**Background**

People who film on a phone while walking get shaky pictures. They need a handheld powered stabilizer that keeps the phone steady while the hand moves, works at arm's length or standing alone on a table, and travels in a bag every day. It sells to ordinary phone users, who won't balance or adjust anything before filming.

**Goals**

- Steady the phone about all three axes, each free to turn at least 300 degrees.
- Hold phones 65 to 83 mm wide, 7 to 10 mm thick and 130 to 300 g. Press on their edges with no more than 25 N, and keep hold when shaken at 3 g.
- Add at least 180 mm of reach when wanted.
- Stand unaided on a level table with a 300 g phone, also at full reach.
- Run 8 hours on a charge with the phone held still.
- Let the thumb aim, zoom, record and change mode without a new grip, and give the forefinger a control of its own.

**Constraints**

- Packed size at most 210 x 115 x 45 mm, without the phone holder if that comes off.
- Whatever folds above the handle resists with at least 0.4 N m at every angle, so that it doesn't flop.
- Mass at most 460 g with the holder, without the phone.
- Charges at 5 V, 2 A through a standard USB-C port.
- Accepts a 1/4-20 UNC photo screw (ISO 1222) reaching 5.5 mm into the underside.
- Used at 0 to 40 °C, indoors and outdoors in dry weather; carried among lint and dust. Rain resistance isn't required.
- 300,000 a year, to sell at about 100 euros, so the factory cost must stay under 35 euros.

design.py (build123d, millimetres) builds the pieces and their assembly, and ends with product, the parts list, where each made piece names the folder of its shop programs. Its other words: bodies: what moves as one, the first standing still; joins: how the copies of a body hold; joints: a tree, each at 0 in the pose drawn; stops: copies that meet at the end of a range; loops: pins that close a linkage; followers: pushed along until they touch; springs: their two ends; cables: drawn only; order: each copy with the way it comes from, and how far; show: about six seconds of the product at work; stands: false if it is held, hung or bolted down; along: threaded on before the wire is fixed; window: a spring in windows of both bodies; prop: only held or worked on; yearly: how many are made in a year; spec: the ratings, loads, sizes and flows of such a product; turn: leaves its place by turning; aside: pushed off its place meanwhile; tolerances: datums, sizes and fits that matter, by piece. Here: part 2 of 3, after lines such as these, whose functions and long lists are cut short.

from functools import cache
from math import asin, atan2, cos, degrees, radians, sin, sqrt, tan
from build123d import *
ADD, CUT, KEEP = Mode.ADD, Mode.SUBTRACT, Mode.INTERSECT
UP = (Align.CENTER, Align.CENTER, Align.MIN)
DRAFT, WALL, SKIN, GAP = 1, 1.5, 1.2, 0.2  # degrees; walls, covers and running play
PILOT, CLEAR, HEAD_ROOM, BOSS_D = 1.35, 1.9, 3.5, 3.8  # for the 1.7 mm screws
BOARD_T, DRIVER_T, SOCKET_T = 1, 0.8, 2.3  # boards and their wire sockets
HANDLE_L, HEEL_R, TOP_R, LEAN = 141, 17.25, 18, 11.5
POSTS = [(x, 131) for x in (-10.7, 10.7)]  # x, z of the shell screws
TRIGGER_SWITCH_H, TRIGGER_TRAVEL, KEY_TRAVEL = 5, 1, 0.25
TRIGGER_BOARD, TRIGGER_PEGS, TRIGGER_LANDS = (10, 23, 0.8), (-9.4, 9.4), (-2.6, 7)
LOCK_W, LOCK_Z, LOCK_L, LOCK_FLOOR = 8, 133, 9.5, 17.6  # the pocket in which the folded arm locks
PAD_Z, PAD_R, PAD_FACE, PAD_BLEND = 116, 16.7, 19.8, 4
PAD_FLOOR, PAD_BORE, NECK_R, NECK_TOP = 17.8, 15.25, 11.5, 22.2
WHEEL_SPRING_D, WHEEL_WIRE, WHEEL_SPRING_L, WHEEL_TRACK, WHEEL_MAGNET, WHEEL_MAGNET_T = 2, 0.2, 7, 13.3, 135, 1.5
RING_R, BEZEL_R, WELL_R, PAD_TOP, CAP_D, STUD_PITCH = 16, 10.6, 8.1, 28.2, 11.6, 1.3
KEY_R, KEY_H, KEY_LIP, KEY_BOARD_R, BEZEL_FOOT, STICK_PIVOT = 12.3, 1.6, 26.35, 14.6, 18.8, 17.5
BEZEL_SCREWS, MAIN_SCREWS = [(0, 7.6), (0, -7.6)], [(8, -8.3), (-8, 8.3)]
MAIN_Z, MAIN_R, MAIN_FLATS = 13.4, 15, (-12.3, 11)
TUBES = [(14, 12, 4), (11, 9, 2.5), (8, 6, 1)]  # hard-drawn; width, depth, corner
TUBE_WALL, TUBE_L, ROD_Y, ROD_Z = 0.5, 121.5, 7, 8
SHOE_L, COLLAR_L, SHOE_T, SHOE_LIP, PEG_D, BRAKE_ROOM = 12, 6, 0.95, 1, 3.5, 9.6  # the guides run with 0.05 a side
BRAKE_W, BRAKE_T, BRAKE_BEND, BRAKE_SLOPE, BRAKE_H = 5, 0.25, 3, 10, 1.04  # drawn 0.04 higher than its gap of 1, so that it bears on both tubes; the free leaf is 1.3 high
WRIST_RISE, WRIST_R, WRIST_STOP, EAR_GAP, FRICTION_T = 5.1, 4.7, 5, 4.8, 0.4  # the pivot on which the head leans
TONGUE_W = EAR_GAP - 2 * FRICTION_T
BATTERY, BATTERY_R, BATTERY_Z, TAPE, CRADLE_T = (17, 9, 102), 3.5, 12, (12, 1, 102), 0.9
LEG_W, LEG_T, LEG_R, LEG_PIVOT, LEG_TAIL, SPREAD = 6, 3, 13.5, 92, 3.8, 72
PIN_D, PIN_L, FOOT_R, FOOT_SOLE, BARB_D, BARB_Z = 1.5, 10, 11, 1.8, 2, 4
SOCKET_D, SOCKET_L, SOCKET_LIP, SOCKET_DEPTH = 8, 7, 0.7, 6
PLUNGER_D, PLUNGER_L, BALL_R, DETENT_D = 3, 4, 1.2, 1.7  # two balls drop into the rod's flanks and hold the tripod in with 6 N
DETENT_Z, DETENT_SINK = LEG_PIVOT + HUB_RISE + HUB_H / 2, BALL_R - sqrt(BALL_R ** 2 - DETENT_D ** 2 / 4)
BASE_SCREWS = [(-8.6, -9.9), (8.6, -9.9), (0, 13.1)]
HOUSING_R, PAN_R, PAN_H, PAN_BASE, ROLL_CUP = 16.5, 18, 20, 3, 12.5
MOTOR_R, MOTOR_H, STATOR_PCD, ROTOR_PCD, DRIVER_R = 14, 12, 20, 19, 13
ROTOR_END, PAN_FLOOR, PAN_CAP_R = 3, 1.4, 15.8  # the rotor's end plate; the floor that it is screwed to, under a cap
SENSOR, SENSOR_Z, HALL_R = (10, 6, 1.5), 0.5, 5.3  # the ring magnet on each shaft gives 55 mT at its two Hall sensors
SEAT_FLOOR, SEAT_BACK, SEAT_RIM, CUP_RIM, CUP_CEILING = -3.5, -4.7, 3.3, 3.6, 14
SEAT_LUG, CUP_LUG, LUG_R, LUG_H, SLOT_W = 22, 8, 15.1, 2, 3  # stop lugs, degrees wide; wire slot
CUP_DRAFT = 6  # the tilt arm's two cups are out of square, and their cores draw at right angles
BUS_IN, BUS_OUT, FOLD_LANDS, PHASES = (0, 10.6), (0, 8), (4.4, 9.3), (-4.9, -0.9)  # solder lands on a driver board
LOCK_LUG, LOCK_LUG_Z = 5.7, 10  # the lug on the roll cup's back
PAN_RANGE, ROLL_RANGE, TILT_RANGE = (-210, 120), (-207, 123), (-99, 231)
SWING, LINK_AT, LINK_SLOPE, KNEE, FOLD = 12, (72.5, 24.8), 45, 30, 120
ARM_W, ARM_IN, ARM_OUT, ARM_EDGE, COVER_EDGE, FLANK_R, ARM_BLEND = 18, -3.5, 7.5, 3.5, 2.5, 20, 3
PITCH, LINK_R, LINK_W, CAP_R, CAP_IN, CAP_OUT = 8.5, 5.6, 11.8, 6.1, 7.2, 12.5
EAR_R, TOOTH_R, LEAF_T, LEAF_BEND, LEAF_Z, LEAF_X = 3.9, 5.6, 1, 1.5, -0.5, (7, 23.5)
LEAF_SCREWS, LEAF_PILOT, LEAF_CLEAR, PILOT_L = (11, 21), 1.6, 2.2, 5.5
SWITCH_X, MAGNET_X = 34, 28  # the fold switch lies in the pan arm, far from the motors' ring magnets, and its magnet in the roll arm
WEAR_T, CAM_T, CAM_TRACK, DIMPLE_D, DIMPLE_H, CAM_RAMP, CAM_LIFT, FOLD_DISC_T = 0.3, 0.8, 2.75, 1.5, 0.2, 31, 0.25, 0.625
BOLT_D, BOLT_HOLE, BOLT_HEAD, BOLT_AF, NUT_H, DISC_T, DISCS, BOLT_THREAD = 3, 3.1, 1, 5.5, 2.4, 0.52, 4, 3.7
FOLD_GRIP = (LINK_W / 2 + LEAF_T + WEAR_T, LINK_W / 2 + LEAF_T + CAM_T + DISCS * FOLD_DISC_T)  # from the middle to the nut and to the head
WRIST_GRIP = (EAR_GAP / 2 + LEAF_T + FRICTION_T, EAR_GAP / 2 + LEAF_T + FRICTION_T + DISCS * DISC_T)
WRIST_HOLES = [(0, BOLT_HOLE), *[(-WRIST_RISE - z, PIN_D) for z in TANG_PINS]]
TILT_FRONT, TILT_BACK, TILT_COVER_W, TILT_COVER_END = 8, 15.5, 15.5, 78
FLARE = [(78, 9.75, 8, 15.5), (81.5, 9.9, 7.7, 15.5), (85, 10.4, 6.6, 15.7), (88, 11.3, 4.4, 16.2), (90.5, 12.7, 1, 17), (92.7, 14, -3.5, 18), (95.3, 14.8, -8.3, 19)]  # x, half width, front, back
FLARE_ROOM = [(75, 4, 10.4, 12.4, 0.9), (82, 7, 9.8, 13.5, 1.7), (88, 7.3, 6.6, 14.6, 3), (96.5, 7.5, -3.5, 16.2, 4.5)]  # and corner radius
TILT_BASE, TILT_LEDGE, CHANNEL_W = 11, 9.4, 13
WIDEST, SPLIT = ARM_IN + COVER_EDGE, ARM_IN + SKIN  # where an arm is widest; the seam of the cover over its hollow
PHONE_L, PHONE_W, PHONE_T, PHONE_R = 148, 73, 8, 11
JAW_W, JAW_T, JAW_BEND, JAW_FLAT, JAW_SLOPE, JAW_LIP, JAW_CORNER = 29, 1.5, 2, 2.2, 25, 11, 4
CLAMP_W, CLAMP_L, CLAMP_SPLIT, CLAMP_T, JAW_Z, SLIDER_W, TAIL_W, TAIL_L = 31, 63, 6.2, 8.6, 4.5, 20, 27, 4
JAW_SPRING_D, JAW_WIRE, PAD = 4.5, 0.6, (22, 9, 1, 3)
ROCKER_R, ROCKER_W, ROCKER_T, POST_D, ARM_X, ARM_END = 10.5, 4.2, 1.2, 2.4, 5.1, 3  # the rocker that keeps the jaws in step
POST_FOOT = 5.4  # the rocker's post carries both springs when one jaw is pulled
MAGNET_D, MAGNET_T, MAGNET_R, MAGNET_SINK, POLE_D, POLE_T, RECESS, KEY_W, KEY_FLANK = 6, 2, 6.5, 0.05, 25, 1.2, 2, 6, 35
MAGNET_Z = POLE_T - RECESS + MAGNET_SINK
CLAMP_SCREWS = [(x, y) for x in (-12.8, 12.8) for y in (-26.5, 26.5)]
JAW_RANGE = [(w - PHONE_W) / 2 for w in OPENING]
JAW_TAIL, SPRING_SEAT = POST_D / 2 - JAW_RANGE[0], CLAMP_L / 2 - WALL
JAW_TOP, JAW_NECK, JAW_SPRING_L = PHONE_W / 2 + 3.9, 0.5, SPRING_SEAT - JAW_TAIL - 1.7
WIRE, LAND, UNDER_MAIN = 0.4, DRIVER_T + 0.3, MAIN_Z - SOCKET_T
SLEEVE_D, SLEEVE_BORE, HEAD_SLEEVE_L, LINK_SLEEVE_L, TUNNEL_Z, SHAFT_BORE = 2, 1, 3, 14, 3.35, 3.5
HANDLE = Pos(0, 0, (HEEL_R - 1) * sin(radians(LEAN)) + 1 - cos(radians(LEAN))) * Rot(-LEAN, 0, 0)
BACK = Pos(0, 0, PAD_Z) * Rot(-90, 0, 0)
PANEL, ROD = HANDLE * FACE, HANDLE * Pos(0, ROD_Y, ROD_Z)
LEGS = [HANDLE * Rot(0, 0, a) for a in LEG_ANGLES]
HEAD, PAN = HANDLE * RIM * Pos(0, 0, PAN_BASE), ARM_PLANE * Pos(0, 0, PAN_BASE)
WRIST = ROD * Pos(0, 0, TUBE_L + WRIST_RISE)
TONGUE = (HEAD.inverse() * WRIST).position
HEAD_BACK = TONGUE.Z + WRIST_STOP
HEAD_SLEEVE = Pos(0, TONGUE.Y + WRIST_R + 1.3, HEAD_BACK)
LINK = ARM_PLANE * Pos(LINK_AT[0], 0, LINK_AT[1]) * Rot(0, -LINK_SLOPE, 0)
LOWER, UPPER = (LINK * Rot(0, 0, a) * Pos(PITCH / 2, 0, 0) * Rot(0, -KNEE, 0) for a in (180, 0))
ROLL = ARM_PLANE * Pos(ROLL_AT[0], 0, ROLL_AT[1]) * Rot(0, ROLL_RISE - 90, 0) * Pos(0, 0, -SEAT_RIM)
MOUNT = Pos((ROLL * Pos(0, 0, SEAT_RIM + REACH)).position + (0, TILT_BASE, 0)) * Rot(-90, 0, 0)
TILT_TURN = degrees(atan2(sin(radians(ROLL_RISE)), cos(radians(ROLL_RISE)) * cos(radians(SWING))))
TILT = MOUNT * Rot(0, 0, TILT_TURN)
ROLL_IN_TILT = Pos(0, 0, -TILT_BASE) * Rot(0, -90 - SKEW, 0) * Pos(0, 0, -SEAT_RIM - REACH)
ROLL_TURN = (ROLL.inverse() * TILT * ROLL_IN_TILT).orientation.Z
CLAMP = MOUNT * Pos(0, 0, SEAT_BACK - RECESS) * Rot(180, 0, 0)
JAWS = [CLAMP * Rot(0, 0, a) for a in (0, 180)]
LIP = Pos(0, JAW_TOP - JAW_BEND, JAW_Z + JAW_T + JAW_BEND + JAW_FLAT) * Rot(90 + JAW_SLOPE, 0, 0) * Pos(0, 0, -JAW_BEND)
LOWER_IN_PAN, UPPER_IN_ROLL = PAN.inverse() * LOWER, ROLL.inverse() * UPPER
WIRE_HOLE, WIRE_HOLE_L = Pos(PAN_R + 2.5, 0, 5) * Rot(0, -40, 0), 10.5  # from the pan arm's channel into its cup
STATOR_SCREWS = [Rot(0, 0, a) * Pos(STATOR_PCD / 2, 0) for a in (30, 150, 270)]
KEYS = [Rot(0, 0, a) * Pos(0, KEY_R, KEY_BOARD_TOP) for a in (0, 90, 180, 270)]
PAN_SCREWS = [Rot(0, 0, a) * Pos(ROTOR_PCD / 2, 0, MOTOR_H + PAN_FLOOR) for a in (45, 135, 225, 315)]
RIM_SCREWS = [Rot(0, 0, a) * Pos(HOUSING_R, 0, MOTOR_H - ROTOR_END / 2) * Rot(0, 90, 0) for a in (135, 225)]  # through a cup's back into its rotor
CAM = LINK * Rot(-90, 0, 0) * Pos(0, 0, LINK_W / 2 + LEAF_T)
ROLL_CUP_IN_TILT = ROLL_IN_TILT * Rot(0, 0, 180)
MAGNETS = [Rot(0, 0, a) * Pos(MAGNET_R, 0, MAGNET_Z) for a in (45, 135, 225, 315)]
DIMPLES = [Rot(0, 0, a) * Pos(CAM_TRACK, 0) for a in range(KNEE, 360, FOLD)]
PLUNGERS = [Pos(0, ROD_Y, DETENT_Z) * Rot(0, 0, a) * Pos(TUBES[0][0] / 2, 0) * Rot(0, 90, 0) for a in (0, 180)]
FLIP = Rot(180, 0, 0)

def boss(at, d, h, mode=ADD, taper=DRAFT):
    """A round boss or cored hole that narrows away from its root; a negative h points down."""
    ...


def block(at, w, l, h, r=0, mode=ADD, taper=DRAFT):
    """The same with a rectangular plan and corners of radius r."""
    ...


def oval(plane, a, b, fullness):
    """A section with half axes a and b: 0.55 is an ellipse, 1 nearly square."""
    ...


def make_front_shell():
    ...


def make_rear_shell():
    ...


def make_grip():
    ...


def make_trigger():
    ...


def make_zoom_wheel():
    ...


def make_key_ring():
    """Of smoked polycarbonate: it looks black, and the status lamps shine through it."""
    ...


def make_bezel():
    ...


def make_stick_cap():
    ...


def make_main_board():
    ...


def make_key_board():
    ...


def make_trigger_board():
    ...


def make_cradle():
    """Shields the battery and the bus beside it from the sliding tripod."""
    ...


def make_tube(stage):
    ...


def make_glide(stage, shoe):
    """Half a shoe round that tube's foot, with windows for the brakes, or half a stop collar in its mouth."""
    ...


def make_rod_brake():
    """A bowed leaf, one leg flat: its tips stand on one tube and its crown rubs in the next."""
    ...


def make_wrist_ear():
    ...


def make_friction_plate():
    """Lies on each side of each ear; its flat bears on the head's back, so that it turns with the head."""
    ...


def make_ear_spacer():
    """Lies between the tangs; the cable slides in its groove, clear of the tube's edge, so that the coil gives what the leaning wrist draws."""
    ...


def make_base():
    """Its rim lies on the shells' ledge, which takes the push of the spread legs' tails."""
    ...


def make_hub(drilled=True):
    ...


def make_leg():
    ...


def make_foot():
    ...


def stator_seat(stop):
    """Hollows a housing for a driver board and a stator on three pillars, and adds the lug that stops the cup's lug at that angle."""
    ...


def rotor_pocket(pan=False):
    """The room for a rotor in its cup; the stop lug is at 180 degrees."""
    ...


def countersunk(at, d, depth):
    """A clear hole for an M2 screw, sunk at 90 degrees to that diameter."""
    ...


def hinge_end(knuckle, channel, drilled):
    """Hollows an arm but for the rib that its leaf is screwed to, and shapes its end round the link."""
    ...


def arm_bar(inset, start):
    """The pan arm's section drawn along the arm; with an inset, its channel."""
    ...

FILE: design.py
def cover_pegs(knuckle, places):
    """Pegs that locate a cover between its arm's walls."""
    for x, y in places:
        for side in (-1, 1):
            boss(Pos((knuckle * Pos(x, side * (y - 0.85), SPLIT - 0.5)).position), 1.6, 1.8)


@cache
def pan_channel():
    with BuildPart() as channel:
        add(arm_bar(WALL, 0))
        split(bisect_by=Plane((PAN_R + GAP, 0, 0), z_dir=(1, 0, -tan(radians(DRAFT)))))
    return channel.part

def make_pan_arm(drilled=True):
    under = Plane(LOWER_IN_PAN * Pos(0, 0, SPLIT))
    with BuildPart() as arm:
        add(arm_bar(0, -3))
        split(bisect_by=under)
        boss((0, 0, 0.4 - PAN_BASE), 2 * PAN_R + 0.3, PAN_H - 0.4)
        fillet([e for e in arm.edges(Select.NEW) if under.to_local_coords(e @ 0.5).Z > 0.1], 1.2)
        fillet(arm.faces().filter_by(Plane.XY).sort_by(Axis.Z)[-1].edges(), 1.2)
        add(rotor_pocket(True), mode=CUT)
        boss((0, 0, PAN_H - PAN_BASE), 2 * PAN_CAP_R + 0.2, -SKIN, CUT)
        boss((0, 0, PAN_H - PAN_BASE), 2 * PAN_CAP_R - 1.6, MOTOR_H + PAN_FLOOR + PAN_BASE - PAN_H, CUT)
        block((6.2, 0, MOTOR_H), 17, 4, PAN_FLOOR, 2, CUT, 0)  # the wires lie in this slot
        for screw in PAN_SCREWS:
            boss(screw, 2.2, -PAN_FLOOR, CUT, 0)
        hinge_end(LOWER_IN_PAN, pan_channel(), drilled)
        if drilled:
            boss(WIRE_HOLE, SLOT_W, WIRE_HOLE_L, CUT, 0)
    return arm.part


def make_pan_cap():
    """Lies flush in the cup's top, over the rotor's screws and the wires."""
    with BuildPart() as cap:
        boss((0, 0, PAN_H - PAN_BASE - SKIN), 2 * PAN_CAP_R, SKIN)
    return cap.part


def make_pan_cover():
    with BuildPart() as cover:
        add(arm_bar(0, 0))
        split(bisect_by=Plane(LOWER_IN_PAN * Pos(0, 0, SPLIT)), keep=Keep.BOTTOM)
        split(bisect_by=Plane.YZ.offset((LOWER_IN_PAN * Pos(CAP_R + 0.8, 0, SPLIT)).position.X), keep=Keep.BOTTOM)
        boss((0, 0, -PAN_H), 2 * PAN_R + 0.4, 2 * PAN_H, CUT, 0)
        cover_pegs(LOWER_IN_PAN, [(x, ARM_W / 2 - WALL) for x in (27, 47)])
    return cover.part


def keyhole(inset):
    """The roll arm's plan, seen along its motor's axis, as a drafted prism."""
    with BuildPart() as prism:
        with BuildSketch(Plane.XY.offset(-40)) as plan:
            grow = 30 * tan(radians(0.6)) - inset
            Circle(HOUSING_R + grow - 0.1)
            Rectangle(60, ARM_W + 2 * grow - 0.4, align=(Align.MAX, Align.CENTER))
            fillet(plan.vertices().filter_by_position(Axis.X, -20, -5), FLANK_R + inset)
        extrude(amount=50, taper=0.6)
    return prism.part


@cache
def roll_room():
    """The roll arm's hollow back."""
    with BuildPart() as room:
        add(keyhole(WALL))
        split(bisect_by=Plane(UPPER_IN_ROLL * Pos(0, 0, ARM_OUT - WALL)), keep=Keep.BOTTOM)
        boss((0, 0, -30), 2 * (HOUSING_R - WALL) + 0.6, 40, taper=0.6)
        split(bisect_by=Plane.XY.offset(SEAT_BACK), keep=Keep.BOTTOM)
    return room.part


@cache
def roll_body():
    back, front = (Plane(UPPER_IN_ROLL * Pos(0, 0, z)) for z in (ARM_IN, ARM_OUT))
    rim = lambda part, plane: [e for e in part.faces().filter_by(plane).sort_by(Axis(plane.origin, plane.z_dir))[-1 if plane is front else 0].edges() if e.center().X > -55]
    with BuildPart() as body:
        add(keyhole(0))
        split(bisect_by=back)
        split(bisect_by=front, keep=Keep.BOTTOM)
        fillet(rim(body, front), COVER_EDGE)
        fillet(rim(body, back), COVER_EDGE - 0.1)
        with BuildPart():
            boss((0, 0, -25), 2 * HOUSING_R + 0.5, 35, taper=0.6)
            split(bisect_by=back)
            fillet([e for e in edges() if e.center().Z < 0 and e.length > 60], COVER_EDGE - 0.1)
        split(bisect_by=Plane.XY.offset(SEAT_RIM), keep=Keep.BOTTOM)
        fillet(body.edges().sort_by_distance(front.intersect(Axis((-HOUSING_R, 0, 0), (0, 0, 1))))[0], ARM_BLEND)
    return body.part


def make_roll_arm(drilled=True):
    with BuildPart() as arm:
        add(roll_body())
        split(bisect_by=Plane(UPPER_IN_ROLL * Pos(0, 0, SPLIT)))
        hinge_end(UPPER_IN_ROLL, roll_room(), drilled)
        block(UPPER_IN_ROLL * Pos(0, 0, 1), 2 * (CAP_R + GAP) + 0.1, 2 * ARM_W, -10, mode=CUT, taper=0)  # clears the caps when folded
        stator_seat(ROLL_TURN + ROLL_RANGE[1])
        block((0, 5, SEAT_BACK), 11, 14.5, 2, 2, CUT, 0)  # both bus leads are soldered through this window
    return arm.part


def make_roll_cover():
    with BuildPart() as cover:
        add(roll_body())
        split(bisect_by=Plane(UPPER_IN_ROLL * Pos(0, 0, SPLIT)), keep=Keep.BOTTOM)
        cover_pegs(UPPER_IN_ROLL, [(9, ARM_W / 2 - WALL - 0.1), (32, HOUSING_R - WALL)])
        split(bisect_by=Plane.YZ.offset((UPPER_IN_ROLL * Pos(CAP_R + 0.4, 0, ARM_IN)).position.X))
        block(UPPER_IN_ROLL * Pos(CAP_R + 3, 0, ARM_IN - 0.1), 0.8, 2 * ARM_W, 0.3, mode=CUT, taper=50)  # the line across its end
    return cover.part


def flare(rows, ruled=False):
    fullness = lambda front, back: 0.85 - 0.016 * max(back - front - TILT_BACK + TILT_FRONT, 0)
    return Solid.make_loft([oval(Plane.YZ.offset(x).shift_origin((x, 0, (front + back) / 2)), half, (back - front) / 2, fullness(front, back)).outer_wire() for x, half, front, back in rows], ruled)


def flare_room():
    """The hollow between the roll cup and the channel."""
    with BuildPart() as room:
        for x, half, front, back, r in FLARE_ROOM:
            with BuildSketch(Plane.YZ.offset(x)), Locations((0, (front + back) / 2)):
                RectangleRounded(2 * half, back - front, r)
        loft(ruled=True)
    return room.part


def tilt_bar():
    return flare([(0, *FLARE[0][1:]), FLARE[0]], True)


def tilt_opening(gap=0, taper=0):
    """The tilt cover's place."""
    with BuildPart() as opening:
        block((TILT_COVER_END / 2, 0, TILT_LEDGE), TILT_COVER_END - 2 * gap, TILT_COVER_W - 2 * gap, -TILT_LEDGE, TILT_COVER_W / 2 - gap, taper=taper)
        boss((0, 0, CUP_RIM), 2 * (HOUSING_R + 0.1 + gap), 20, CUT, 0)
    return opening.part


@cache
def tilt_channel():
    with BuildPart() as channel:
        start, end = HOUSING_R + 0.3, TILT_COVER_END - 1.1
        block(((start + end) / 2, 0, TILT_LEDGE), end - start, CHANNEL_W, CUP_CEILING - TILT_LEDGE - 0.2, CHANNEL_W / 2 - 0.2, taper=CUP_DRAFT)
        add(tilt_opening(taper=-CUP_DRAFT))
        block((HOUSING_R - 0.5, 0, CUP_RIM), 8, SLOT_W + 0.5, CUP_CEILING - CUP_RIM - 0.3)  # the wires' way out of the cup
    return channel.part


def motor_cup(length):
    """A round cup with a domed end."""
    with BuildPart() as cup:
        with BuildSketch(Plane.XZ) as section:
            with BuildLine():
                Polyline((0, length + 0.5), (0, CUP_RIM), (HOUSING_R, CUP_RIM), (HOUSING_R, length - 0.4))
                TangentArc((0, length + 0.5), (HOUSING_R, length - 0.4), tangent=(1, 0))
            make_face()
            fillet(section.vertices().group_by(Axis.X)[-1].sort_by(Axis.Y)[-1], 2)
        revolve()
    return cup.part


def make_tilt_arm(drilled=True):
    with BuildPart() as arm:
        add([tilt_bar(), flare(FLARE)])
        add([motor_cup(TILT_BACK + 0.4), ROLL_IN_TILT * motor_cup(SEAT_RIM + ROLL_CUP)])
        for side in (90, -90):  # folded, this lug lies in the handle's pocket and locks pan and roll
            block(ROLL_CUP_IN_TILT * Pos(1 - HOUSING_R - (LOCK_LUG + 1) / 2, 0, LOCK_LUG_Z) * Rot(side, 0, 0), LOCK_LUG + 1, 2.4, LOCK_W / 2, 0.8)
        add([rotor_pocket(), ROLL_CUP_IN_TILT * rotor_pocket()], mode=CUT)
        add(tilt_channel(), mode=CUT)
        add(flare_room(), mode=CUT)
        for cup in (ROLL_CUP_IN_TILT, Pos()) if drilled else ():
            for screw in RIM_SCREWS:
                countersunk(cup * screw, 4.2, 3)
    return arm.part


def make_tilt_cover():
    with BuildPart() as cover:
        add(tilt_opening(0.15))
        add(tilt_bar(), mode=KEEP)
        with Locations((TILT_COVER_END - 7, 0, TILT_FRONT - 31.6)):
            Sphere(32, rotation=(90, 0, 0), mode=CUT)  # dimple
        block((HOUSING_R - 0.4, 0, TILT_LEDGE), 3, SLOT_W, -1.2, taper=0)
        block((HOUSING_R - 0.55, 0, TILT_LEDGE), 1.1, SLOT_W, CUP_RIM - TILT_LEDGE, taper=0.6)  # closes the wire slot
    return cover.part


def tongue(r):
    """The head's tongue, or with a smaller radius the floor of the cable's groove round it."""
    with BuildPart() as part:
        with BuildSketch(Plane.YZ), Locations((TONGUE.Y, TONGUE.Z)):
            Circle(r)
            Trapezoid(2 * r, WRIST_STOP + 0.5, 90 + DRAFT, align=(Align.CENTER, Align.MIN))
        extrude(amount=TONGUE_W, both=True)
    return part.part


def make_rod_head(machined=True):
    with BuildPart() as head:
        add(tongue(WRIST_R))
        block((0, TONGUE.Y, HEAD_BACK + 0.5), TONGUE_W + (0 if machined else 0.7), 12, -12, mode=KEEP, taper=0 if machined else DRAFT)
        with BuildPart(mode=CUT):
            block((0, TONGUE.Y, HEAD_BACK), 1.4, 12, -12, taper=-2)
            add(tongue(WRIST_R - 1.5), mode=CUT)
        boss((0, 0, SEAT_RIM), 2 * LUG_R + 0.1, HEAD_BACK - SEAT_RIM)
        stator_seat(180 + SWING + PAN_RANGE[1])
        for screw in STATOR_SCREWS:
            boss(screw * Pos(0, 0, SEAT_BACK), 4.3, HEAD_BACK - SEAT_BACK, CUT, -2)
        block((0, TONGUE.Y + WRIST_R + 0.6, HEAD_BACK), 1.4, 3.8, SEAT_FLOOR - HEAD_BACK, 0.5, CUT, 0)  # passes the cable
        boss(HEAD_SLEEVE, SLEEVE_D, SEAT_FLOOR - HEAD_BACK, CUT, 0)
        if machined:
            boss(Pos(TONGUE - (TONGUE_W, 0, 0)) * Rot(0, 90, 0), BOLT_HOLE, 2 * TONGUE_W, CUT, 0)
    return head.part


def key_profile(grow):
    """A key of the clamp, or its notch in the mount; the flanks lead the clamp round into its place."""
    with BuildSketch(Plane.XZ) as profile:
        Trapezoid(KEY_W + grow, RECESS - 0.4 + grow * 3, 90 - KEY_FLANK, align=(Align.CENTER, Align.MIN))
    return profile.sketch

def make_mount():
    face = SEAT_BACK - RECESS
    with BuildPart() as mount:
        boss((0, 0, SEAT_RIM), 2 * HOUSING_R, face - SEAT_RIM)
        boss((0, 0, face), 2 * MOTOR_R, RECESS, CUT)
        extrude(Pos(0, 0, face) * key_profile(0.1), HOUSING_R, both=True, mode=CUT)
        stator_seat(180 + TILT_TURN + TILT_RANGE[1])
    return mount.part


def make_pole_plate():
    """One is screwed to the mount, the other backs the clamp's magnets."""
    with BuildPart() as plate:
        add(make_ring(POLE_D, POST_FOOT + 0.2, POLE_T))
        for screw in STATOR_SCREWS:
            countersunk(screw * FLIP, 3.9, POLE_T)
    return plate.part


def make_driver_board():
    with BuildPart() as board:
        with BuildSketch():
            Circle(DRIVER_R)
            Circle(SHAFT_BORE / 2, mode=CUT)
            with Locations(*STATOR_SCREWS):
                Circle(1.1, mode=CUT)
        extrude(amount=DRIVER_T)
    return board.part


# ---- hinge

def wire_way():
    """Half of the tunnel through the link: over the bolt, and out through a window that faces the arm's channel."""
    pivot, r = PITCH / 2, 2.4
    with BuildPart() as tunnel:
        with BuildSketch(Plane.XZ):
            with BuildLine():
                Polyline((pivot + r, 0), (pivot + 11, -6), (pivot + 11, 4.5), (0, 4.2), (0, r + 0.1), (pivot, r))
                RadiusArc((pivot, r), (pivot + r, 0), r)
            make_face()
        extrude(amount=2, both=True)
        block(Rot(0, 90, 0), 20, 2, 20, mode=KEEP, taper=-1.5)
    return tunnel.part


def make_link(drilled=True):
    across, side = Rot(-90, 0, 0), LINK_W / 2 - WEAR_T
    with BuildPart() as link:
        for half in (across, across * FLIP):
            block(half, PITCH + 2 * LINK_R, 2 * LINK_R, side, LINK_R)
            with BuildSketch(Plane(half).offset(side)):  # ribs stop the leaves and carry the cap
                for up in (1, -1):
                    edge = lambda x, r: (x * (PITCH / 2 - r * sin(radians(KNEE))), up * r * cos(radians(KNEE)))
                    Polygon(*[(-1.3, up * 3), (1.3, up * 3), edge(1, EAR_R + 0.2), edge(1, 5.6), edge(-1, 5.6), edge(-1, EAR_R + 0.2)][::up], align=None)
            extrude(amount=CAP_OUT - SKIN - side, taper=0.6)
            block(half * Pos(0, 0, side), 2.6, 4.4, 2.2 - side, 1.2, CUT, 2)
        add([wire_way(), Rot(0, 0, 180) * wire_way()], mode=CUT)
        for x in (-PITCH / 2, PITCH / 2):
            if drilled:
                boss(Pos(x, -LINK_W) * across, BOLT_HOLE, 2 * LINK_W, CUT, 0)
            for y in (-side, side):  # cored leads for the bolts' holes
                boss(Pos(x, y) * across, BOLT_D - 0.5, -y * 0.9, CUT, 1.5)
    return link.part


def two_eyes():
    """The outline of the plates that both hinge bolts pass through and keep from turning."""
    with BuildSketch() as outline:
        Rectangle(PITCH, 5.4)
        with GridLocations(PITCH, 0, 2, 1):
            Circle(EAR_R)
            Circle(BOLT_HOLE / 2, mode=CUT)
    return outline.sketch


def make_wear_plate():
    """Keeps the ears off the zinc link and off the nuts."""
    with BuildPart() as plate:
        extrude(two_eyes(), WEAR_T)
    return plate.part


def make_cam_plate():
    """Three points round each bolt lie in the ear's dimples when the fold is open, and in the next ones when it is shut."""
    with BuildPart() as cam:
        extrude(two_eyes(), CAM_T)
        for knuckle in (LOWER, UPPER):
            for dimple in DIMPLES:
                at = (CAM.inverse() * knuckle * Rot(90, 0, 0) * dimple).position
                boss((at.X, at.Y, 0), DIMPLE_D, -CAM_LIFT, taper=90 - CAM_RAMP)
    return cam.part


def ear_outline():
    """An ear and its flange, x along the arm and y outward from the pivot; its two teeth meet the link's ribs."""
    shut = FOLD - KNEE - 90 - KNEE
    with BuildSketch() as ear:
        with BuildLine():
            flange, tooth = LEAF_Z + LEAF_T + LEAF_BEND, lambda r: (r * cos(radians(shut)), r * sin(radians(shut)))
            Polyline(tooth(EAR_R), tooth(TOOTH_R), (TOOTH_R, 0), (TOOTH_R, flange), (LEAF_X[1], flange), (LEAF_X[1], TOOTH_R), (0, TOOTH_R), (0, EAR_R))
            ThreePointArc((0, EAR_R), (-EAR_R, 0), tooth(EAR_R))
        make_face()
    return ear.sketch


def ear_dimples():
    """Where the dimples lie on the ears' outer faces, with z into the steel."""
    return [Rot(90, 0, 0) * dimple * side * Pos(0, 0, -LINK_W / 2 - LEAF_T) for dimple in DIMPLES for side in (Pos(), FLIP)]


def make_leaf():
    with BuildPart() as leaf:
        with BuildSketch(Plane.YZ.offset(LEAF_X[0])):
            for grow, mode in ((LEAF_T, ADD), (0, CUT)):
                with Locations((0, LEAF_Z + LEAF_T + 5)):
                    RectangleRounded(LINK_W + 2 * grow, 10 + 2 * grow, LEAF_BEND + grow, mode=mode)
            split(bisect_by=Plane.XZ.offset(-LEAF_Z - LEAF_T - LEAF_BEND))
        extrude(amount=LEAF_X[1] - LEAF_X[0])
        for y in (LINK_W / 2 + LEAF_T, -LINK_W / 2):
            with BuildSketch(Plane.XZ.offset(-y)):
                add(ear_outline())
                Circle(BOLT_HOLE / 2, mode=CUT)
            extrude(amount=LEAF_T, dir=(0, -1, 0))
        for x in LEAF_SCREWS:
            boss((x, 0, LEAF_Z), LEAF_CLEAR, LEAF_T, CUT, 0)
        for dimple in ear_dimples():
            boss(dimple, DIMPLE_D, DIMPLE_H, CUT, 0)
            with Locations(dimple * Pos(0, 0, DIMPLE_H)):
                Cone(DIMPLE_D / 2, 0, DIMPLE_D / 2 * tan(radians(CAM_RAMP)), align=UP, mode=CUT)
    return leaf.part


def bolt_length(grip):
    return sum(grip) + NUT_H + 0.5


def make_bolt(grip):
    """A pivot: a low hexagon head, a plain shank, and M3 at the tip."""
    with BuildPart() as bolt:
        with BuildSketch():
            RegularPolygon(BOLT_AF / 2, 6, major_radius=False)
        extrude(amount=BOLT_HEAD)
        boss((0, 0, 0), BOLT_D, -bolt_length(grip), taper=0)
    return bolt.part


def make_hinge_cap():
    with BuildPart() as cap:
        block((0, 0, CAP_IN), PITCH + 2 * CAP_R, 2 * CAP_R, CAP_OUT - CAP_IN, CAP_R)
        fillet(cap.edges().group_by(Axis.Z)[-1], 1)
        block((0, 0, CAP_OUT), PITCH + 2 * CAP_R - 3.2, 2 * CAP_R - 3.2, -0.2, CAP_R - 1.6, CUT, 45)  # inset face
        block((0, 0, CAP_IN), PITCH + 2 * (CAP_R - SKIN), 2 * (CAP_R - SKIN), CAP_OUT - CAP_IN - SKIN, CAP_R - SKIN, CUT)
    return cap.part


# ---- clamp: all but the jaws' lips is behind the phone

def make_clamp_body():
    bed, foot, stop = JAW_Z - 0.1, JAW_Z - 0.3, JAW_TAIL + TAIL_L + JAW_RANGE[1]
    with BuildPart() as body:
        block((0, 0, CLAMP_SPLIT), CLAMP_W, CLAMP_L, -CLAMP_SPLIT, 4)
        with BuildPart(mode=CUT):
            block((0, 0, CLAMP_SPLIT), TAIL_W + 0.5, 2 * SPRING_SEAT, WALL - CLAMP_SPLIT, 2.5)
            block((0, 0, CLAMP_SPLIT), SLIDER_W + 0.4, CLAMP_L, bed - CLAMP_SPLIT)
            block((0, 0, 0), 1.2, CLAMP_L, JAW_Z + (JAW_T - JAW_SPRING_D) / 2 - 0.1, mode=CUT)  # under the springs
            for side in (-1, 1):
                block((side * (JAW_SPRING_D / 2 + 0.9), 0, 0), 1.4, CLAMP_L, bed, mode=CUT)  # rails
                for end in (-1, 1):  # guides, which stop the jaws' tails
                    block((side * (SLIDER_W / 2 + 1), end * (stop + 9.9), 0), 1.6, 20, CLAMP_SPLIT, mode=CUT, taper=0.6)
            for x, y in CLAMP_SCREWS:
                block((x, y * 1.02, 0), 5, 8, CLAMP_SPLIT, mode=CUT)
        for x, y in CLAMP_SCREWS:
            boss((x, y, CLAMP_SPLIT), PILOT, -4.8, CUT, 0)
        boss((0, 0, MAGNET_Z + MAGNET_T), POLE_D + 0.3, bed, CUT, -DRAFT)
        boss((0, 0, MAGNET_Z + MAGNET_T), POST_D + 0.08, CLAMP_SPLIT + ROCKER_T - MAGNET_Z - MAGNET_T, taper=0.6)  # the jaws close on this, and the rocker turns on it
        boss((0, 0, MAGNET_Z + MAGNET_T), POST_FOOT, foot - MAGNET_Z - MAGNET_T)  # a foot under the jaws and a rib between them brace it
        block((0, 0, foot), POST_FOOT - 0.4, POST_D - 0.2, CLAMP_SPLIT - foot, 0.5, taper=0.6)
        boss((0, 0, 0), 2 * MOTOR_R - 0.15, 0.2 - RECESS)  # a spigot in the mount's recess carries the phone's weight
        chamfer(body.edges().group_by(Axis.Z)[0], 0.4)
        extrude(FLIP * key_profile(0), HOUSING_R - 0.4, both=True)
        boss((0, 0, POLE_T - RECESS), POLE_D + 0.3, -RECESS, CUT, -DRAFT)
        boss((0, 0, POLE_T - RECESS), POST_FOOT / 2, foot - WALL + RECESS - POLE_T, CUT)  # cores the post's foot
        for magnet in MAGNETS:
            boss(magnet * Pos(0, 0, MAGNET_T), MAGNET_D + 0.1, -MAGNET_T - MAGNET_SINK, CUT, 0)
    return body.part


def make_clamp_plate():
    with BuildPart() as plate:
        block((0, 0, CLAMP_SPLIT), CLAMP_W, CLAMP_L, CLAMP_T - CLAMP_SPLIT, 4)
        block((0, 0, CLAMP_SPLIT), JAW_SPRING_D + 0.4, 2 * SPRING_SEAT, 1.45, mode=CUT)
        boss((0, 0, CLAMP_SPLIT), 2 * ROCKER_R + ROCKER_W + 1.6, 1.45, CUT)  # also clears the gate mark on the rocker's tip
        for x, y in CLAMP_SCREWS:
            boss((x, y, CLAMP_T), HEAD_ROOM, -1.5, CUT)
            boss((x, y, CLAMP_SPLIT), CLEAR, 2, CUT, 0)
    return plate.part


def make_rocker():
    """Its two pins run in the slots of the jaws' arms, so that the jaws open alike and centre the phone; it is cranked to pass the springs."""
    with BuildPart() as rocker:
        with BuildSketch(Plane.XY.offset(CLAMP_SPLIT)):
            corners = [(-ROCKER_R, 0), (-4.5, -2), (4.5, 2), (ROCKER_R, 0)]
            for start, end in zip(corners, corners[1:]):
                SlotCenterPoint(tuple((a + b) / 2 for a, b in zip(start, end)), end, ROCKER_W)
            Circle(POST_D / 2 + 0.05, mode=CUT)
        extrude(amount=ROCKER_T)
        for x in (-ROCKER_R, ROCKER_R):
            boss((x, 0, CLAMP_SPLIT), POST_D, JAW_Z - CLAMP_SPLIT, taper=0)
    return rocker.part


def slider_outline():
    """The jaw's flat part, up to its first bend, the window for its spring, and the ends of the slot in its arm."""
    shoulder, side, bend, notch = JAW_TAIL + TAIL_L, JAW_SPRING_D / 2 + GAP, JAW_TOP - JAW_BEND, ARM_END - 2 * JAW_RANGE[0] + GAP
    outline = [(ARM_X, JAW_TAIL), (ARM_X, -ARM_END), (TAIL_W / 2, -ARM_END), (TAIL_W / 2, shoulder), (SLIDER_W / 2, shoulder), (SLIDER_W / 2, bend),
               (-SLIDER_W / 2, bend), (-SLIDER_W / 2, notch), (GAP - ARM_X, notch), (GAP - ARM_X, JAW_TAIL)]
    start, end = SPRING_SEAT - JAW_SPRING_L, SPRING_SEAT - JAW_RANGE[0] + 0.3
    return outline, [(-side, start), (side, start), (side, end), (-side, end)], (sqrt(ROCKER_R ** 2 - JAW_RANGE[1] ** 2), ROCKER_R)


def make_jaw():
    outline, window, slot = slider_outline()
    free_end = lambda part: part.faces().filter_by(lambda f: abs(f.area - SLIDER_W * JAW_T) < 0.01)[0]
    with BuildPart() as jaw:
        with BuildSketch(Plane.XY.offset(JAW_Z)):
            Polygon(*outline, align=None)
            Polygon(*window, align=None, mode=CUT)
            SlotCenterPoint((sum(slot) / 2, 0), (slot[1], 0), POST_D + 0.1, mode=CUT)
        extrude(amount=JAW_T)
        for angle, straight in ((90, JAW_FLAT), (JAW_SLOPE, JAW_NECK)):
            end = free_end(jaw)
            revolve(end, Axis(end.center() + Vector(1, 0, 0).cross(end.normal_at()) * (JAW_BEND + JAW_T / 2), (1, 0, 0)), angle)
            extrude(free_end(jaw), straight)
        block(LIP * Pos(0, (JAW_NECK + JAW_LIP) / 2), JAW_W, JAW_LIP - JAW_NECK, -JAW_T, JAW_CORNER, taper=0)
    return jaw.part


def make_pad():
    return make_box(*PAD)


# ---- springs and bought parts

def make_ring(outer, inner, h):
    with BuildPart() as ring:
        boss((0, 0, 0), outer, h, taper=0)
        if inner:
            boss((0, 0, 0), inner, h, CUT, 0)
    return ring.part


def make_box(w, l, h, r=0):
    with BuildPart() as box:
        block((0, 0, 0), w, l, h, r, taper=0)
    return box.part


def make_socket():
    """Tripod socket, 1/4-20 UNC to ISO 1222, closed at its end."""
    with BuildPart() as socket:
        boss((0, 0, 0), SOCKET_D + 0.08, SOCKET_L, taper=0)
        boss((0, 0, 0), 6.35, SOCKET_DEPTH, CUT, 0)
    return socket.part


def make_plunger():
    """A ball plunger's case and its sprung ball, about the face that the ball runs on."""
    with BuildPart() as case:
        boss((0, 0, GAP), PLUNGER_D + 0.05, PLUNGER_L, taper=0)
        boss((0, 0, GAP), 2 * BALL_R + 0.05, PLUNGER_L - 0.5, CUT, 0)
    return case.part, Pos(0, 0, BALL_R - DETENT_SINK) * Sphere(BALL_R)


def make_grommet():
    with BuildPart() as grommet:
        boss((0, 0, 0), SHAFT_BORE, DRIVER_T, taper=0)
        boss((0, 0, DRIVER_T), SHAFT_BORE + 1, 0.4, taper=0)
        boss((0, 0, 0), SLEEVE_BORE, 2, CUT, 0)
    return grommet.part


def make_sunk_screw(length):
    with BuildPart() as screw:
        boss((0, 0, 0), 3.8, -0.9, taper=45)
        boss((0, 0, 0), 2, -length, taper=0)
        for w, l in ((1.9, 0.5), (0.5, 1.9)):
            block((0, 0, 0), w, l, -0.7, mode=CUT, taper=0)
    return screw.part


def make_screw(d, length, head_d, head_h, point=0):
    with BuildPart() as screw:
        boss((0, 0, 0), head_d, head_h, taper=0)
        fillet(screw.edges().sort_by(Axis.Z)[-1], head_h / 2)
        boss((0, 0, 0), d, point - length, taper=0)
        if point:
            boss((0, 0, point - length), d, -point, taper=26)
        for w, l in ((d, d / 4), (d / 4, d)):
            block((0, 0, head_h), w, l, -head_h / 2, mode=CUT, taper=0)
    return screw.part


def make_spring_pin(length):
    """A slotted pin, which springs out against its hole."""
    with BuildPart() as pin:
        add(make_ring(PIN_D + 0.03, 0.9, length))
        block((PIN_D / 2, 0, 0), 1, 0.2, length, mode=CUT, taper=0)
    return pin.part


def make_nut():
    with BuildPart() as nut:
        with BuildSketch():
            RegularPolygon(BOLT_AF / 2, 6, major_radius=False)
            Circle(BOLT_D / 2, mode=CUT)
        extrude(amount=NUT_H)
    return nut.part


def make_stator():
    with BuildPart() as stator:
        boss((0, 0, 0.6), 2 * MOTOR_R, 2.4, taper=0)
        boss((0, 0, 3), 2 * MOTOR_R - 3.6, MOTOR_H - ROTOR_END - 3.05, taper=0)
        boss((0, 0, 0), SENSOR[0] + 1, SENSOR_Z + SENSOR[2] + 0.4, CUT, 0)
        boss((0, 0, 0), 6, MOTOR_H, CUT, 0)
        for screw in STATOR_SCREWS:
            boss(screw, 4, 0.6, taper=0)
            boss(screw, 2, 5, CUT, 0)
    return stator.part


def make_rotor():
    with BuildPart() as rotor:
        boss((0, 0, 3.3), 2 * MOTOR_R, MOTOR_H - 3.3, taper=0)
        boss((0, 0, 0), 2 * MOTOR_R - 3, MOTOR_H - ROTOR_END, CUT, 0)
        boss((0, 0, SENSOR_Z), 5.95, MOTOR_H - 1, taper=0)
        boss((0, 0, 0), SHAFT_BORE, MOTOR_H, CUT, 0)
        with PolarLocations(ROTOR_PCD / 2, 4):
            boss((0, 0, MOTOR_H), 2, -ROTOR_END, CUT, 0)
        for screw in RIM_SCREWS:
            boss(screw, 2, -6, CUT, 0)
    return rotor.part


def make_switch(w, l, h, button, travel):
    """A tact switch, h high over its button, and that button."""
    foot = h - travel - 0.55
    with BuildPart() as body:
        block((0, 0, 0), w, l, foot + 0.5, taper=0)
        boss((0, 0, foot - travel), button + 0.1, h, CUT, 0)
    return body.part, Pos(0, 0, foot) * make_ring(button, 0, h - foot)


def make_joystick():
    """The joystick's case and its stick."""
    top = STICK_PIVOT - MAIN_Z - BOARD_T
    with BuildPart() as case:
        block((0, 0, 0), 10, 10, top + 1.4, 1, taper=0)
        with Locations((0, 0, top)):
            Sphere(2.25, mode=CUT)
    with BuildPart() as stick:
        with Locations((0, 0, top)):
            Sphere(2.2)
        boss((0, 0, top), 2, PAD_TOP - 2.2 - STICK_PIVOT, taper=0)
    return case.part, stick.part


def make_phone():
    """The phone's frame and its glass."""
    with BuildPart() as frame:
        block((0, 0, 0), PHONE_L, PHONE_W, PHONE_T, PHONE_R, taper=0)
        fillet(frame.edges().group_by(Axis.Z)[0] + frame.edges().group_by(Axis.Z)[-1], 0.8)
        block((0, 0, PHONE_T), PHONE_L - 2, PHONE_W - 2, -0.6, PHONE_R - 1, CUT, 0)
        with Locations(Pos(PHONE_L / 2, 0, PHONE_T / 2) * Rot(0, 90, 0)):
            block((0, 0, 0), 2.8, 9, -6, 1.3, CUT, 0)
            block((0, 17.5, 0), 1.3, 10, -3, 0.6, CUT, 0)
            for y in (-8, -24):
                boss((0, y, 0), 1.2, -3, CUT, 0)
    return frame.part, Pos(0, 0, PHONE_T - 0.6) * make_box(PHONE_L - 2.1, PHONE_W - 2.1, 0.6, PHONE_R - 1)


def point(frame, x=0, y=0, z=0):
    return list((frame * Pos(x, y, z)).position)


def way(frame, x=0, y=0, z=0):
    return list(Vector(point(frame, x, y, z)) - frame.position)


def copies(name, *numbers):
    return [f"{name}-{n}" for n in numbers]


SEATS, ROTORS = [HEAD, ROLL, MOUNT], [PAN * Rot(0, 0, 45), TILT * ROLL_CUP_IN_TILT, TILT]
DRIVERS = [seat * Rot(0, 180, 0) for seat in SEATS]
SIDES = [Rot(0, 0, 0), Rot(0, 0, 180)]
PIVOTS = [leg * Pos(LEG_R, 0, LEG_PIVOT) for leg in LEGS]
SWITCH = HANDLE * BACK * Pos(0, 0, ROD_Y + TUBES[0][1] / 2 + TRIGGER_BOARD[2])
CELLS = HANDLE * Pos(0, ROD_Y - TUBES[0][1] / 2 - TAPE[1] - BATTERY[1] / 2, BATTERY_Z)
STICK = PANEL * Pos(0, 0, MAIN_Z + BOARD_T)
WHEEL_SPRING = PANEL * Pos(-WHEEL_SPRING_L / 2, -WHEEL_TRACK, PAD_FACE + 0.05) * Rot(0, 90, 0)
JAW_SPRING = Pos(0, SPRING_SEAT - JAW_SPRING_L, JAW_Z + JAW_T / 2) * Rot(-90, 0, 0)
ACROSS = WRIST * Rot(0, 90, 0) * Rot(0, 0, 90)
FOLD_BOLTS = [LINK * Pos(x, 0, 0) * Rot(-90, 0, 0) for x in (-PITCH / 2, PITCH / 2)]

BOLTS = [*[(at, FOLD_GRIP) for at in FOLD_BOLTS], (ACROSS, WRIST_GRIP)]
BOWED = Rot(0, -90, 0) * Pos(0, 0, BRAKE_H - BRAKE_T - BRAKE_BEND) * Rot(0, -BRAKE_SLOPE, 0) * Pos(0, 0, BRAKE_BEND)
SHOES = [ROD * side * Rot(0, 0, 90) * Pos(0, 0, SHOE_L / 2) for side in SIDES]
PHONE = CLAMP * Pos(0, 0, CLAMP_T + PAD[2])

if __name__ == "__main__":
    small_screw, pin, pad = make_screw(1.7, 5, 3.2, 1.4, 1.4), make_spring_pin(PIN_L), make_pad()
    key_switch, key_button = make_switch(3, 2.5, KEY_H, 1.5, KEY_TRAVEL)
    trigger_switch, trigger_button = make_switch(6, 6, TRIGGER_SWITCH_H, 3, TRIGGER_TRAVEL)
    disc, fold_disc = make_ring(8, 3.2, DISC_T), make_ring(8, 3.2, FOLD_DISC_T)
    plunger, ball = make_plunger()
    joystick, stick = make_joystick()
    phone, glass = make_phone()
    assembly = Compound(children=[
        HANDLE * make_front_shell(),  # Front shell-1
        HANDLE * make_rear_shell(),  # Rear shell-1
        HANDLE * make_grip(),  # Grip-1
        HANDLE * make_base(),  # Base-1
        HANDLE * BACK * make_trigger(),  # Trigger-1
        HANDLE * Pos(0, 0, SOCKET_LIP) * make_socket(),  # Socket-1
        SWITCH * Pos(0, 0, -TRIGGER_BOARD[2]) * make_trigger_board(),  # Trigger board-1
        SWITCH * trigger_switch,  # Trigger switch-1
        SWITCH * trigger_button,  # Trigger button-1
        PANEL * make_zoom_wheel(),  # Zoom wheel-1
        WHEEL_SPRING * make_ring(WHEEL_SPRING_D, WHEEL_SPRING_D - 2 * WHEEL_WIRE, WHEEL_SPRING_L),  # Wheel spring-1
        PANEL * Rot(0, 0, WHEEL_MAGNET) * Pos(WHEEL_TRACK + 0.3, 0, NECK_TOP - GAP - WHEEL_MAGNET_T) * make_ring(2, 0, WHEEL_MAGNET_T),  # Wheel magnet-1
        PANEL * make_key_ring(),  # Key ring-1
        PANEL * make_bezel(),  # Bezel-1
        PANEL * make_stick_cap(),  # Stick cap-1
        PANEL * Pos(0, 0, NECK_TOP) * make_key_board(),  # Key board-1
        *[PANEL * key * key_switch for key in KEYS],  # Key switch
        *[PANEL * key * key_button for key in KEYS],  # Key button
        PANEL * Pos(0, 0, MAIN_Z) * make_main_board(),  # Main board-1
        STICK * joystick,  # Joystick-1
        STICK * stick,  # Stick-1
        CELLS * make_box(*BATTERY, BATTERY_R),  # Battery-1
        CELLS * make_cradle(),  # Cradle-1
        CELLS * Pos(0, (BATTERY[1] + TAPE[1]) / 2) * make_box(*TAPE),  # Battery tape-1
        ROD * make_tube(0),  # Outer tube-1
        ROD * make_tube(1),  # Middle tube-1
        ROD * make_tube(2),  # Inner tube-1
        *[ROD * side * Pos(0, 0, TUBE_L - COLLAR_L / 2) * make_glide(0, False) for side in SIDES],  # Outer collar
        *[ROD * side * Pos(0, 0, TUBE_L - COLLAR_L / 2) * make_glide(1, False) for side in SIDES],  # Middle collar
        *[shoe * make_glide(1, True) for shoe in SHOES],  # Middle shoe
        *[shoe * make_glide(2, True) for shoe in SHOES],  # Inner shoe
        *[shoe * Pos(-l / 2, 0) * BOWED * make_rod_brake() for _, l, _ in TUBES[1:] for shoe in SHOES],  # Rod brake
        *[ACROSS * Pos(0, 0, z) * make_wrist_ear() for z in (EAR_GAP / 2, -EAR_GAP / 2 - LEAF_T)],  # Wrist ear
        *[ACROSS * Rot(0, 0, LEAN) * Pos(0, 0, z) * make_friction_plate() for z in (TONGUE_W / 2, -EAR_GAP / 2, EAR_GAP / 2 + LEAF_T, -WRIST_GRIP[0])],  # Friction plate
        ACROSS * make_ear_spacer(),  # Ear spacer-1
        *[ACROSS * Pos(0, y, -TUBES[2][0] / 2) * make_spring_pin(TUBES[2][0]) for y, _ in WRIST_HOLES[1:]],  # Ear pin
        HEAD * make_rod_head(),  # Rod head-1
        HEAD * HEAD_SLEEVE * make_ring(SLEEVE_D, SLEEVE_BORE, HEAD_SLEEVE_L),  # Head sleeve-1
        HANDLE * Pos(0, 0, LEG_PIVOT) * make_hub(),  # Hub-1
        *[HANDLE * at * plunger for at in PLUNGERS],  # Plunger
        *[HANDLE * at * ball for at in PLUNGERS],  # Plunger ball
        *[pivot * make_leg() for pivot in PIVOTS],  # Leg
        *[leg * make_foot() for leg in LEGS],  # Foot
        *[pivot * Pos(0, PIN_L / 2) * Rot(90, 0, 0) * pin for pivot in PIVOTS],  # Pin
        PAN * make_pan_arm(),  # Pan arm-1
        PAN * make_pan_cap(),  # Pan cap-1
        PAN * make_pan_cover(),  # Pan cover-1
        ROLL * make_roll_arm(),  # Roll arm-1
        ROLL * make_roll_cover(),  # Roll cover-1
        TILT * make_tilt_arm(),  # Tilt arm-1
        TILT * make_tilt_cover(),  # Tilt cover-1
        MOUNT * make_mount(),  # Mount-1
        *[seat * make_stator() for seat in SEATS],  # Stator
        *[cup * make_rotor() for cup in ROTORS],  # Rotor
        *[place * make_driver_board() for place in DRIVERS],  # Driver board
        *[place * make_grommet() for place in DRIVERS],  # Grommet
        *[cup * Pos(0, 0, SENSOR_Z) * make_ring(*SENSOR) for cup in ROTORS],  # Sensor magnet
        *[seat * screw * Pos(0, 0, SEAT_BACK) * FLIP * make_screw(2, 8, 4, 1.6) for seat in SEATS[:2] for screw in STATOR_SCREWS],  # Motor screw
        *[MOUNT * screw * Pos(0, 0, SEAT_BACK - POLE_T + 0.05) * FLIP * make_sunk_screw(10) for screw in STATOR_SCREWS],  # Mount screw
        *[PAN * screw * make_screw(2, 4, 4, 1.6) for screw in PAN_SCREWS],  # Pan screw
        *[cup * screw * Pos(0, 0, -0.2) * make_sunk_screw(5) for cup in ROTORS[1:] for screw in RIM_SCREWS],  # Rotor screw
        LINK * make_link(),  # Link-1
        LINK * Pos(-LINK_SLEEVE_L / 2, 0, TUNNEL_Z) * Rot(0, 90, 0) * make_ring(SLEEVE_D, SLEEVE_BORE, LINK_SLEEVE_L),  # Link sleeve-1
        *[knuckle * make_leaf() for knuckle in (LOWER, UPPER)],  # Leaf
        *[CAM * Pos(0, 0, -z) * make_wear_plate() for z in (LEAF_T + WEAR_T, LEAF_T + LINK_W, 2 * LEAF_T + LINK_W + WEAR_T)],  # Wear plate
        CAM * make_cam_plate(),  # Cam plate-1
        *[at * Pos(0, 0, FOLD_GRIP[1] - n * FOLD_DISC_T) * fold_disc for at in FOLD_BOLTS for n in range(DISCS, 0, -1)],  # Fold disc
        *[ACROSS * Pos(0, 0, WRIST_GRIP[1] - n * DISC_T) * disc for n in range(DISCS, 0, -1)],  # Disc spring
        *[at * Pos(0, 0, FOLD_GRIP[1]) * make_bolt(FOLD_GRIP) for at in FOLD_BOLTS],  # Hinge bolt
        ACROSS * Pos(0, 0, WRIST_GRIP[1]) * make_bolt(WRIST_GRIP),  # Wrist bolt-1
        *[at * Pos(0, 0, -grip[0] - NUT_H) * make_nut() for at, grip in BOLTS],  # Nut
        *[LINK * side * Rot(90, 0, 0) * make_hinge_cap() for side in SIDES],  # Hinge cap
        LOWER * Pos(SWITCH_X, 0, SPLIT) * make_box(10, 2.5, 2.5, 0.5),  # Fold switch-1
        UPPER * Pos(MAGNET_X, 0, SPLIT) * make_ring(5, 0, 2),  # Fold magnet-1
        CLAMP * make_clamp_body(),  # Clamp body-1
        CLAMP * make_clamp_plate(),  # Clamp plate-1
        *[jaw * make_jaw() for jaw in JAWS],  # Jaw
        *[jaw * JAW_SPRING * make_ring(JAW_SPRING_D, JAW_SPRING_D - 2 * JAW_WIRE, JAW_SPRING_L) for jaw in JAWS],  # Jaw spring
        *[jaw * LIP * Pos(0, JAW_LIP - 5) * pad for jaw in JAWS],  # Pad
        *[jaw * Pos(0, 18, CLAMP_T) * pad for jaw in JAWS],  # Pad
        CLAMP * make_rocker(),  # Rocker-1
        *[CLAMP * at * make_ring(MAGNET_D, 0, MAGNET_T) for at in MAGNETS],  # Magnet
        *[at * make_pole_plate() for at in (MOUNT * Pos(0, 0, SEAT_BACK - POLE_T), CLAMP * Pos(0, 0, MAGNET_Z + MAGNET_T))],  # Pole plate
        *[PANEL * Pos(x, y, PAD_FLOOR) * FLIP * small_screw for x, y in BEZEL_SCREWS],  # Screw
        *[PANEL * Pos(x, y, MAIN_Z) * FLIP * small_screw for x, y in MAIN_SCREWS],  # Screw
        *[HANDLE * Pos(x, y, 1.5) * FLIP * small_screw for x, y in BASE_SCREWS],  # Screw
        *[CLAMP * Pos(x, y, CLAMP_T - 1.5) * small_screw for x, y in CLAMP_SCREWS],  # Screw
        *[knuckle * Pos(x, 0, LEAF_Z) * FLIP * make_screw(2, 6, 3.8, 1.66, 1.6) for knuckle in (LOWER, UPPER) for x in LEAF_SCREWS],  # Leaf screw
        *[HANDLE * Pos(x, WALL, z) * Rot(-90, 0, 0) * make_screw(2, 8, 3.8, 1.66, 1.6) for x, z in POSTS],  # Shell screw
        PHONE * phone,  # Phone-1
        PHONE * glass,  # Phone glass-1
    ])


def made(name, material, finish, **more):
    return {name: {"folder": name.lower().replace(" ", "_"), "material": material, "finish": finish, **more}}


def unit(names, bought, finish, material, **more):
    return {name: {"bought": bought, "finish": finish, "material": material, **more} for name in names}


def put(what, frame=None, x=0, y=0, z=0):
    """A step of assembly: what comes in from that far along the frame's axes."""
    step = {"put": [what] if isinstance(what, str) else what}
    return step | {"from": list(Vector(way(frame, x, y, z)).normalized()), "travel": Vector(x, y, z).length} if frame else step


def hook(what, frame, *moves):
    return {"put": [what], "path": [way(frame, *move) for move in moves]}


def group(name, *steps):
    return {"group": name, "steps": list(steps)}


def motor(n, screws):
    seat = SEATS[n - 1]
    return [group(f"motor {n}", put([f"Stator-{n}", f"Rotor-{n}"]), put(f"Sensor magnet-{n}", seat, z=-10)),
            group(f"driver {n}", put(f"Driver board-{n}"), put(f"Grommet-{n}", seat, z=-10)), put(f"@driver {n}", seat, z=20), put(f"@motor {n}", seat, z=20), put(screws, seat, z=-25)]


def bolted(n, bolt, discs):
    at = BOLTS[n - 1][0]
    return [*[put(disc, at, z=15) for disc in discs], put(bolt, at, z=30), put(f"Nut-{n}", at, z=-15)]


def stage(name, brakes):
    """A tube's shoe and its two leaves go on before it is nested."""
    return [put(f"{name} shoe-1", ROD, x=-15), put(f"{name} shoe-2", ROD, x=15), put(brakes[0], ROD, y=-10), put(brakes[1], ROD, y=10)]


def thread(male, start, end, d=2, pitch=0.4):
    return {"male": male, "d": d, "pitch": pitch, "from": list(start), "to": list(end)}


def close_wall(face, t, z, tolerance):
    """The tolerance of a wall that stands on that y."""
    return {"datums": [[0, face, z]], "features": [{"at": [0, face + t, z], "place": tolerance}]}


def joint(name, kind, on, moves, frame, axis, span, **more):
    return {"name": name, "type": kind, "on": on, "moves": moves, "at": point(frame), "axis": way(frame, *axis), "range": span, **more}


def wires(count, d, *runs):
    """A bundle of wires that fans out at its ends; each run is a body, a frame and the points in it that they pass."""
    bodies, path = zip(*[(body, Vector(point(frame, *at))) for body, frame, *points in runs for at in points])
    steps = [(b - a).normalized() for a, b in zip(path, path[1:])]
    headings = [(a + b).normalized() for a, b in zip(steps[:1] + steps, steps + steps[-1:])]
    radii = [0.8, *[d / 2 / sin(radians(180 / count))] * (len(path) - 2), 0.8] if count > 1 else [0] * len(path)
    beside = lambda heading, n: heading.cross(Vector(1, 2, 3)).normalized().rotate(Axis((0, 0, 0), heading), 360 * n / count)
    return [{"d": d, "finish": f"{colour} rubber", "through": [[body, list(at + beside(heading, n) * r), list(heading)] for body, at, heading, r in zip(bodies, path, headings, radii)]}
            for n, colour in enumerate(("red", "black", "yellow", "blue", "white", "green", "orange", "grey")[:count])]


def through_motor(n, stator, rotor):
    """From a driver board's outgoing lands up the motor's hollow shaft."""
    return (stator, DRIVERS[n], (*BUS_OUT, LAND), (0, 5.5, 2.5), (0, 1.5, 2.4), (0, 0, 1.2), (0, 0, 0)), (rotor, ROTORS[n], (0, 0, MOTOR_H - 1))


def fold_lead(pin, *points):
    """From the pan motor's driver board, beside the bus through shaft and cup, to the fold switch."""
    side = pin * 0.6
    return wires(1, WIRE, ("head", DRIVERS[0], (FOLD_LANDS[0], FOLD_LANDS[1] + pin, LAND), (2 + pin, 7, 2.4), (side, 1.5, 2.4), (side, 0, 1.2), (side, 0, 0)),
                 ("pan arm", PAN, (0, side, MOTOR_H - 1), (2, side, 13), (12.5, side, 13)), ("pan arm", PAN * WIRE_HOLE, (0, side, 7.5), (0, side, 2)),
                 ("pan arm", LOWER, *[(SWITCH_X + x, y, SPLIT + 1.2) for x, y in points]))


WHITE, BLACK, NYLON, SHELL, STEEL = "#ececf0 plastic", "#141416 plastic", "PA6-GF30", "PC-ABS", "stainless steel 304"
MOTOR = "brushless gimbal motor 2205, 28 x 12, hollow shaft, aluminium base, 7.4 V, 0.022 N m at 1.5 W, 0.04 N m at most"
SPRING_STRIP, SUNK = "stainless spring steel 301", "countersunk screw ISO 7046 M2x"
PULLED_OUT = {copy: way(ROD, z=-25) for copy in ["Outer tube-1", "Middle tube-1", *[f"{name}-{n}" for name in ("Outer collar", "Middle collar", "Middle shoe", "Rod brake") for n in (1, 2)]]}
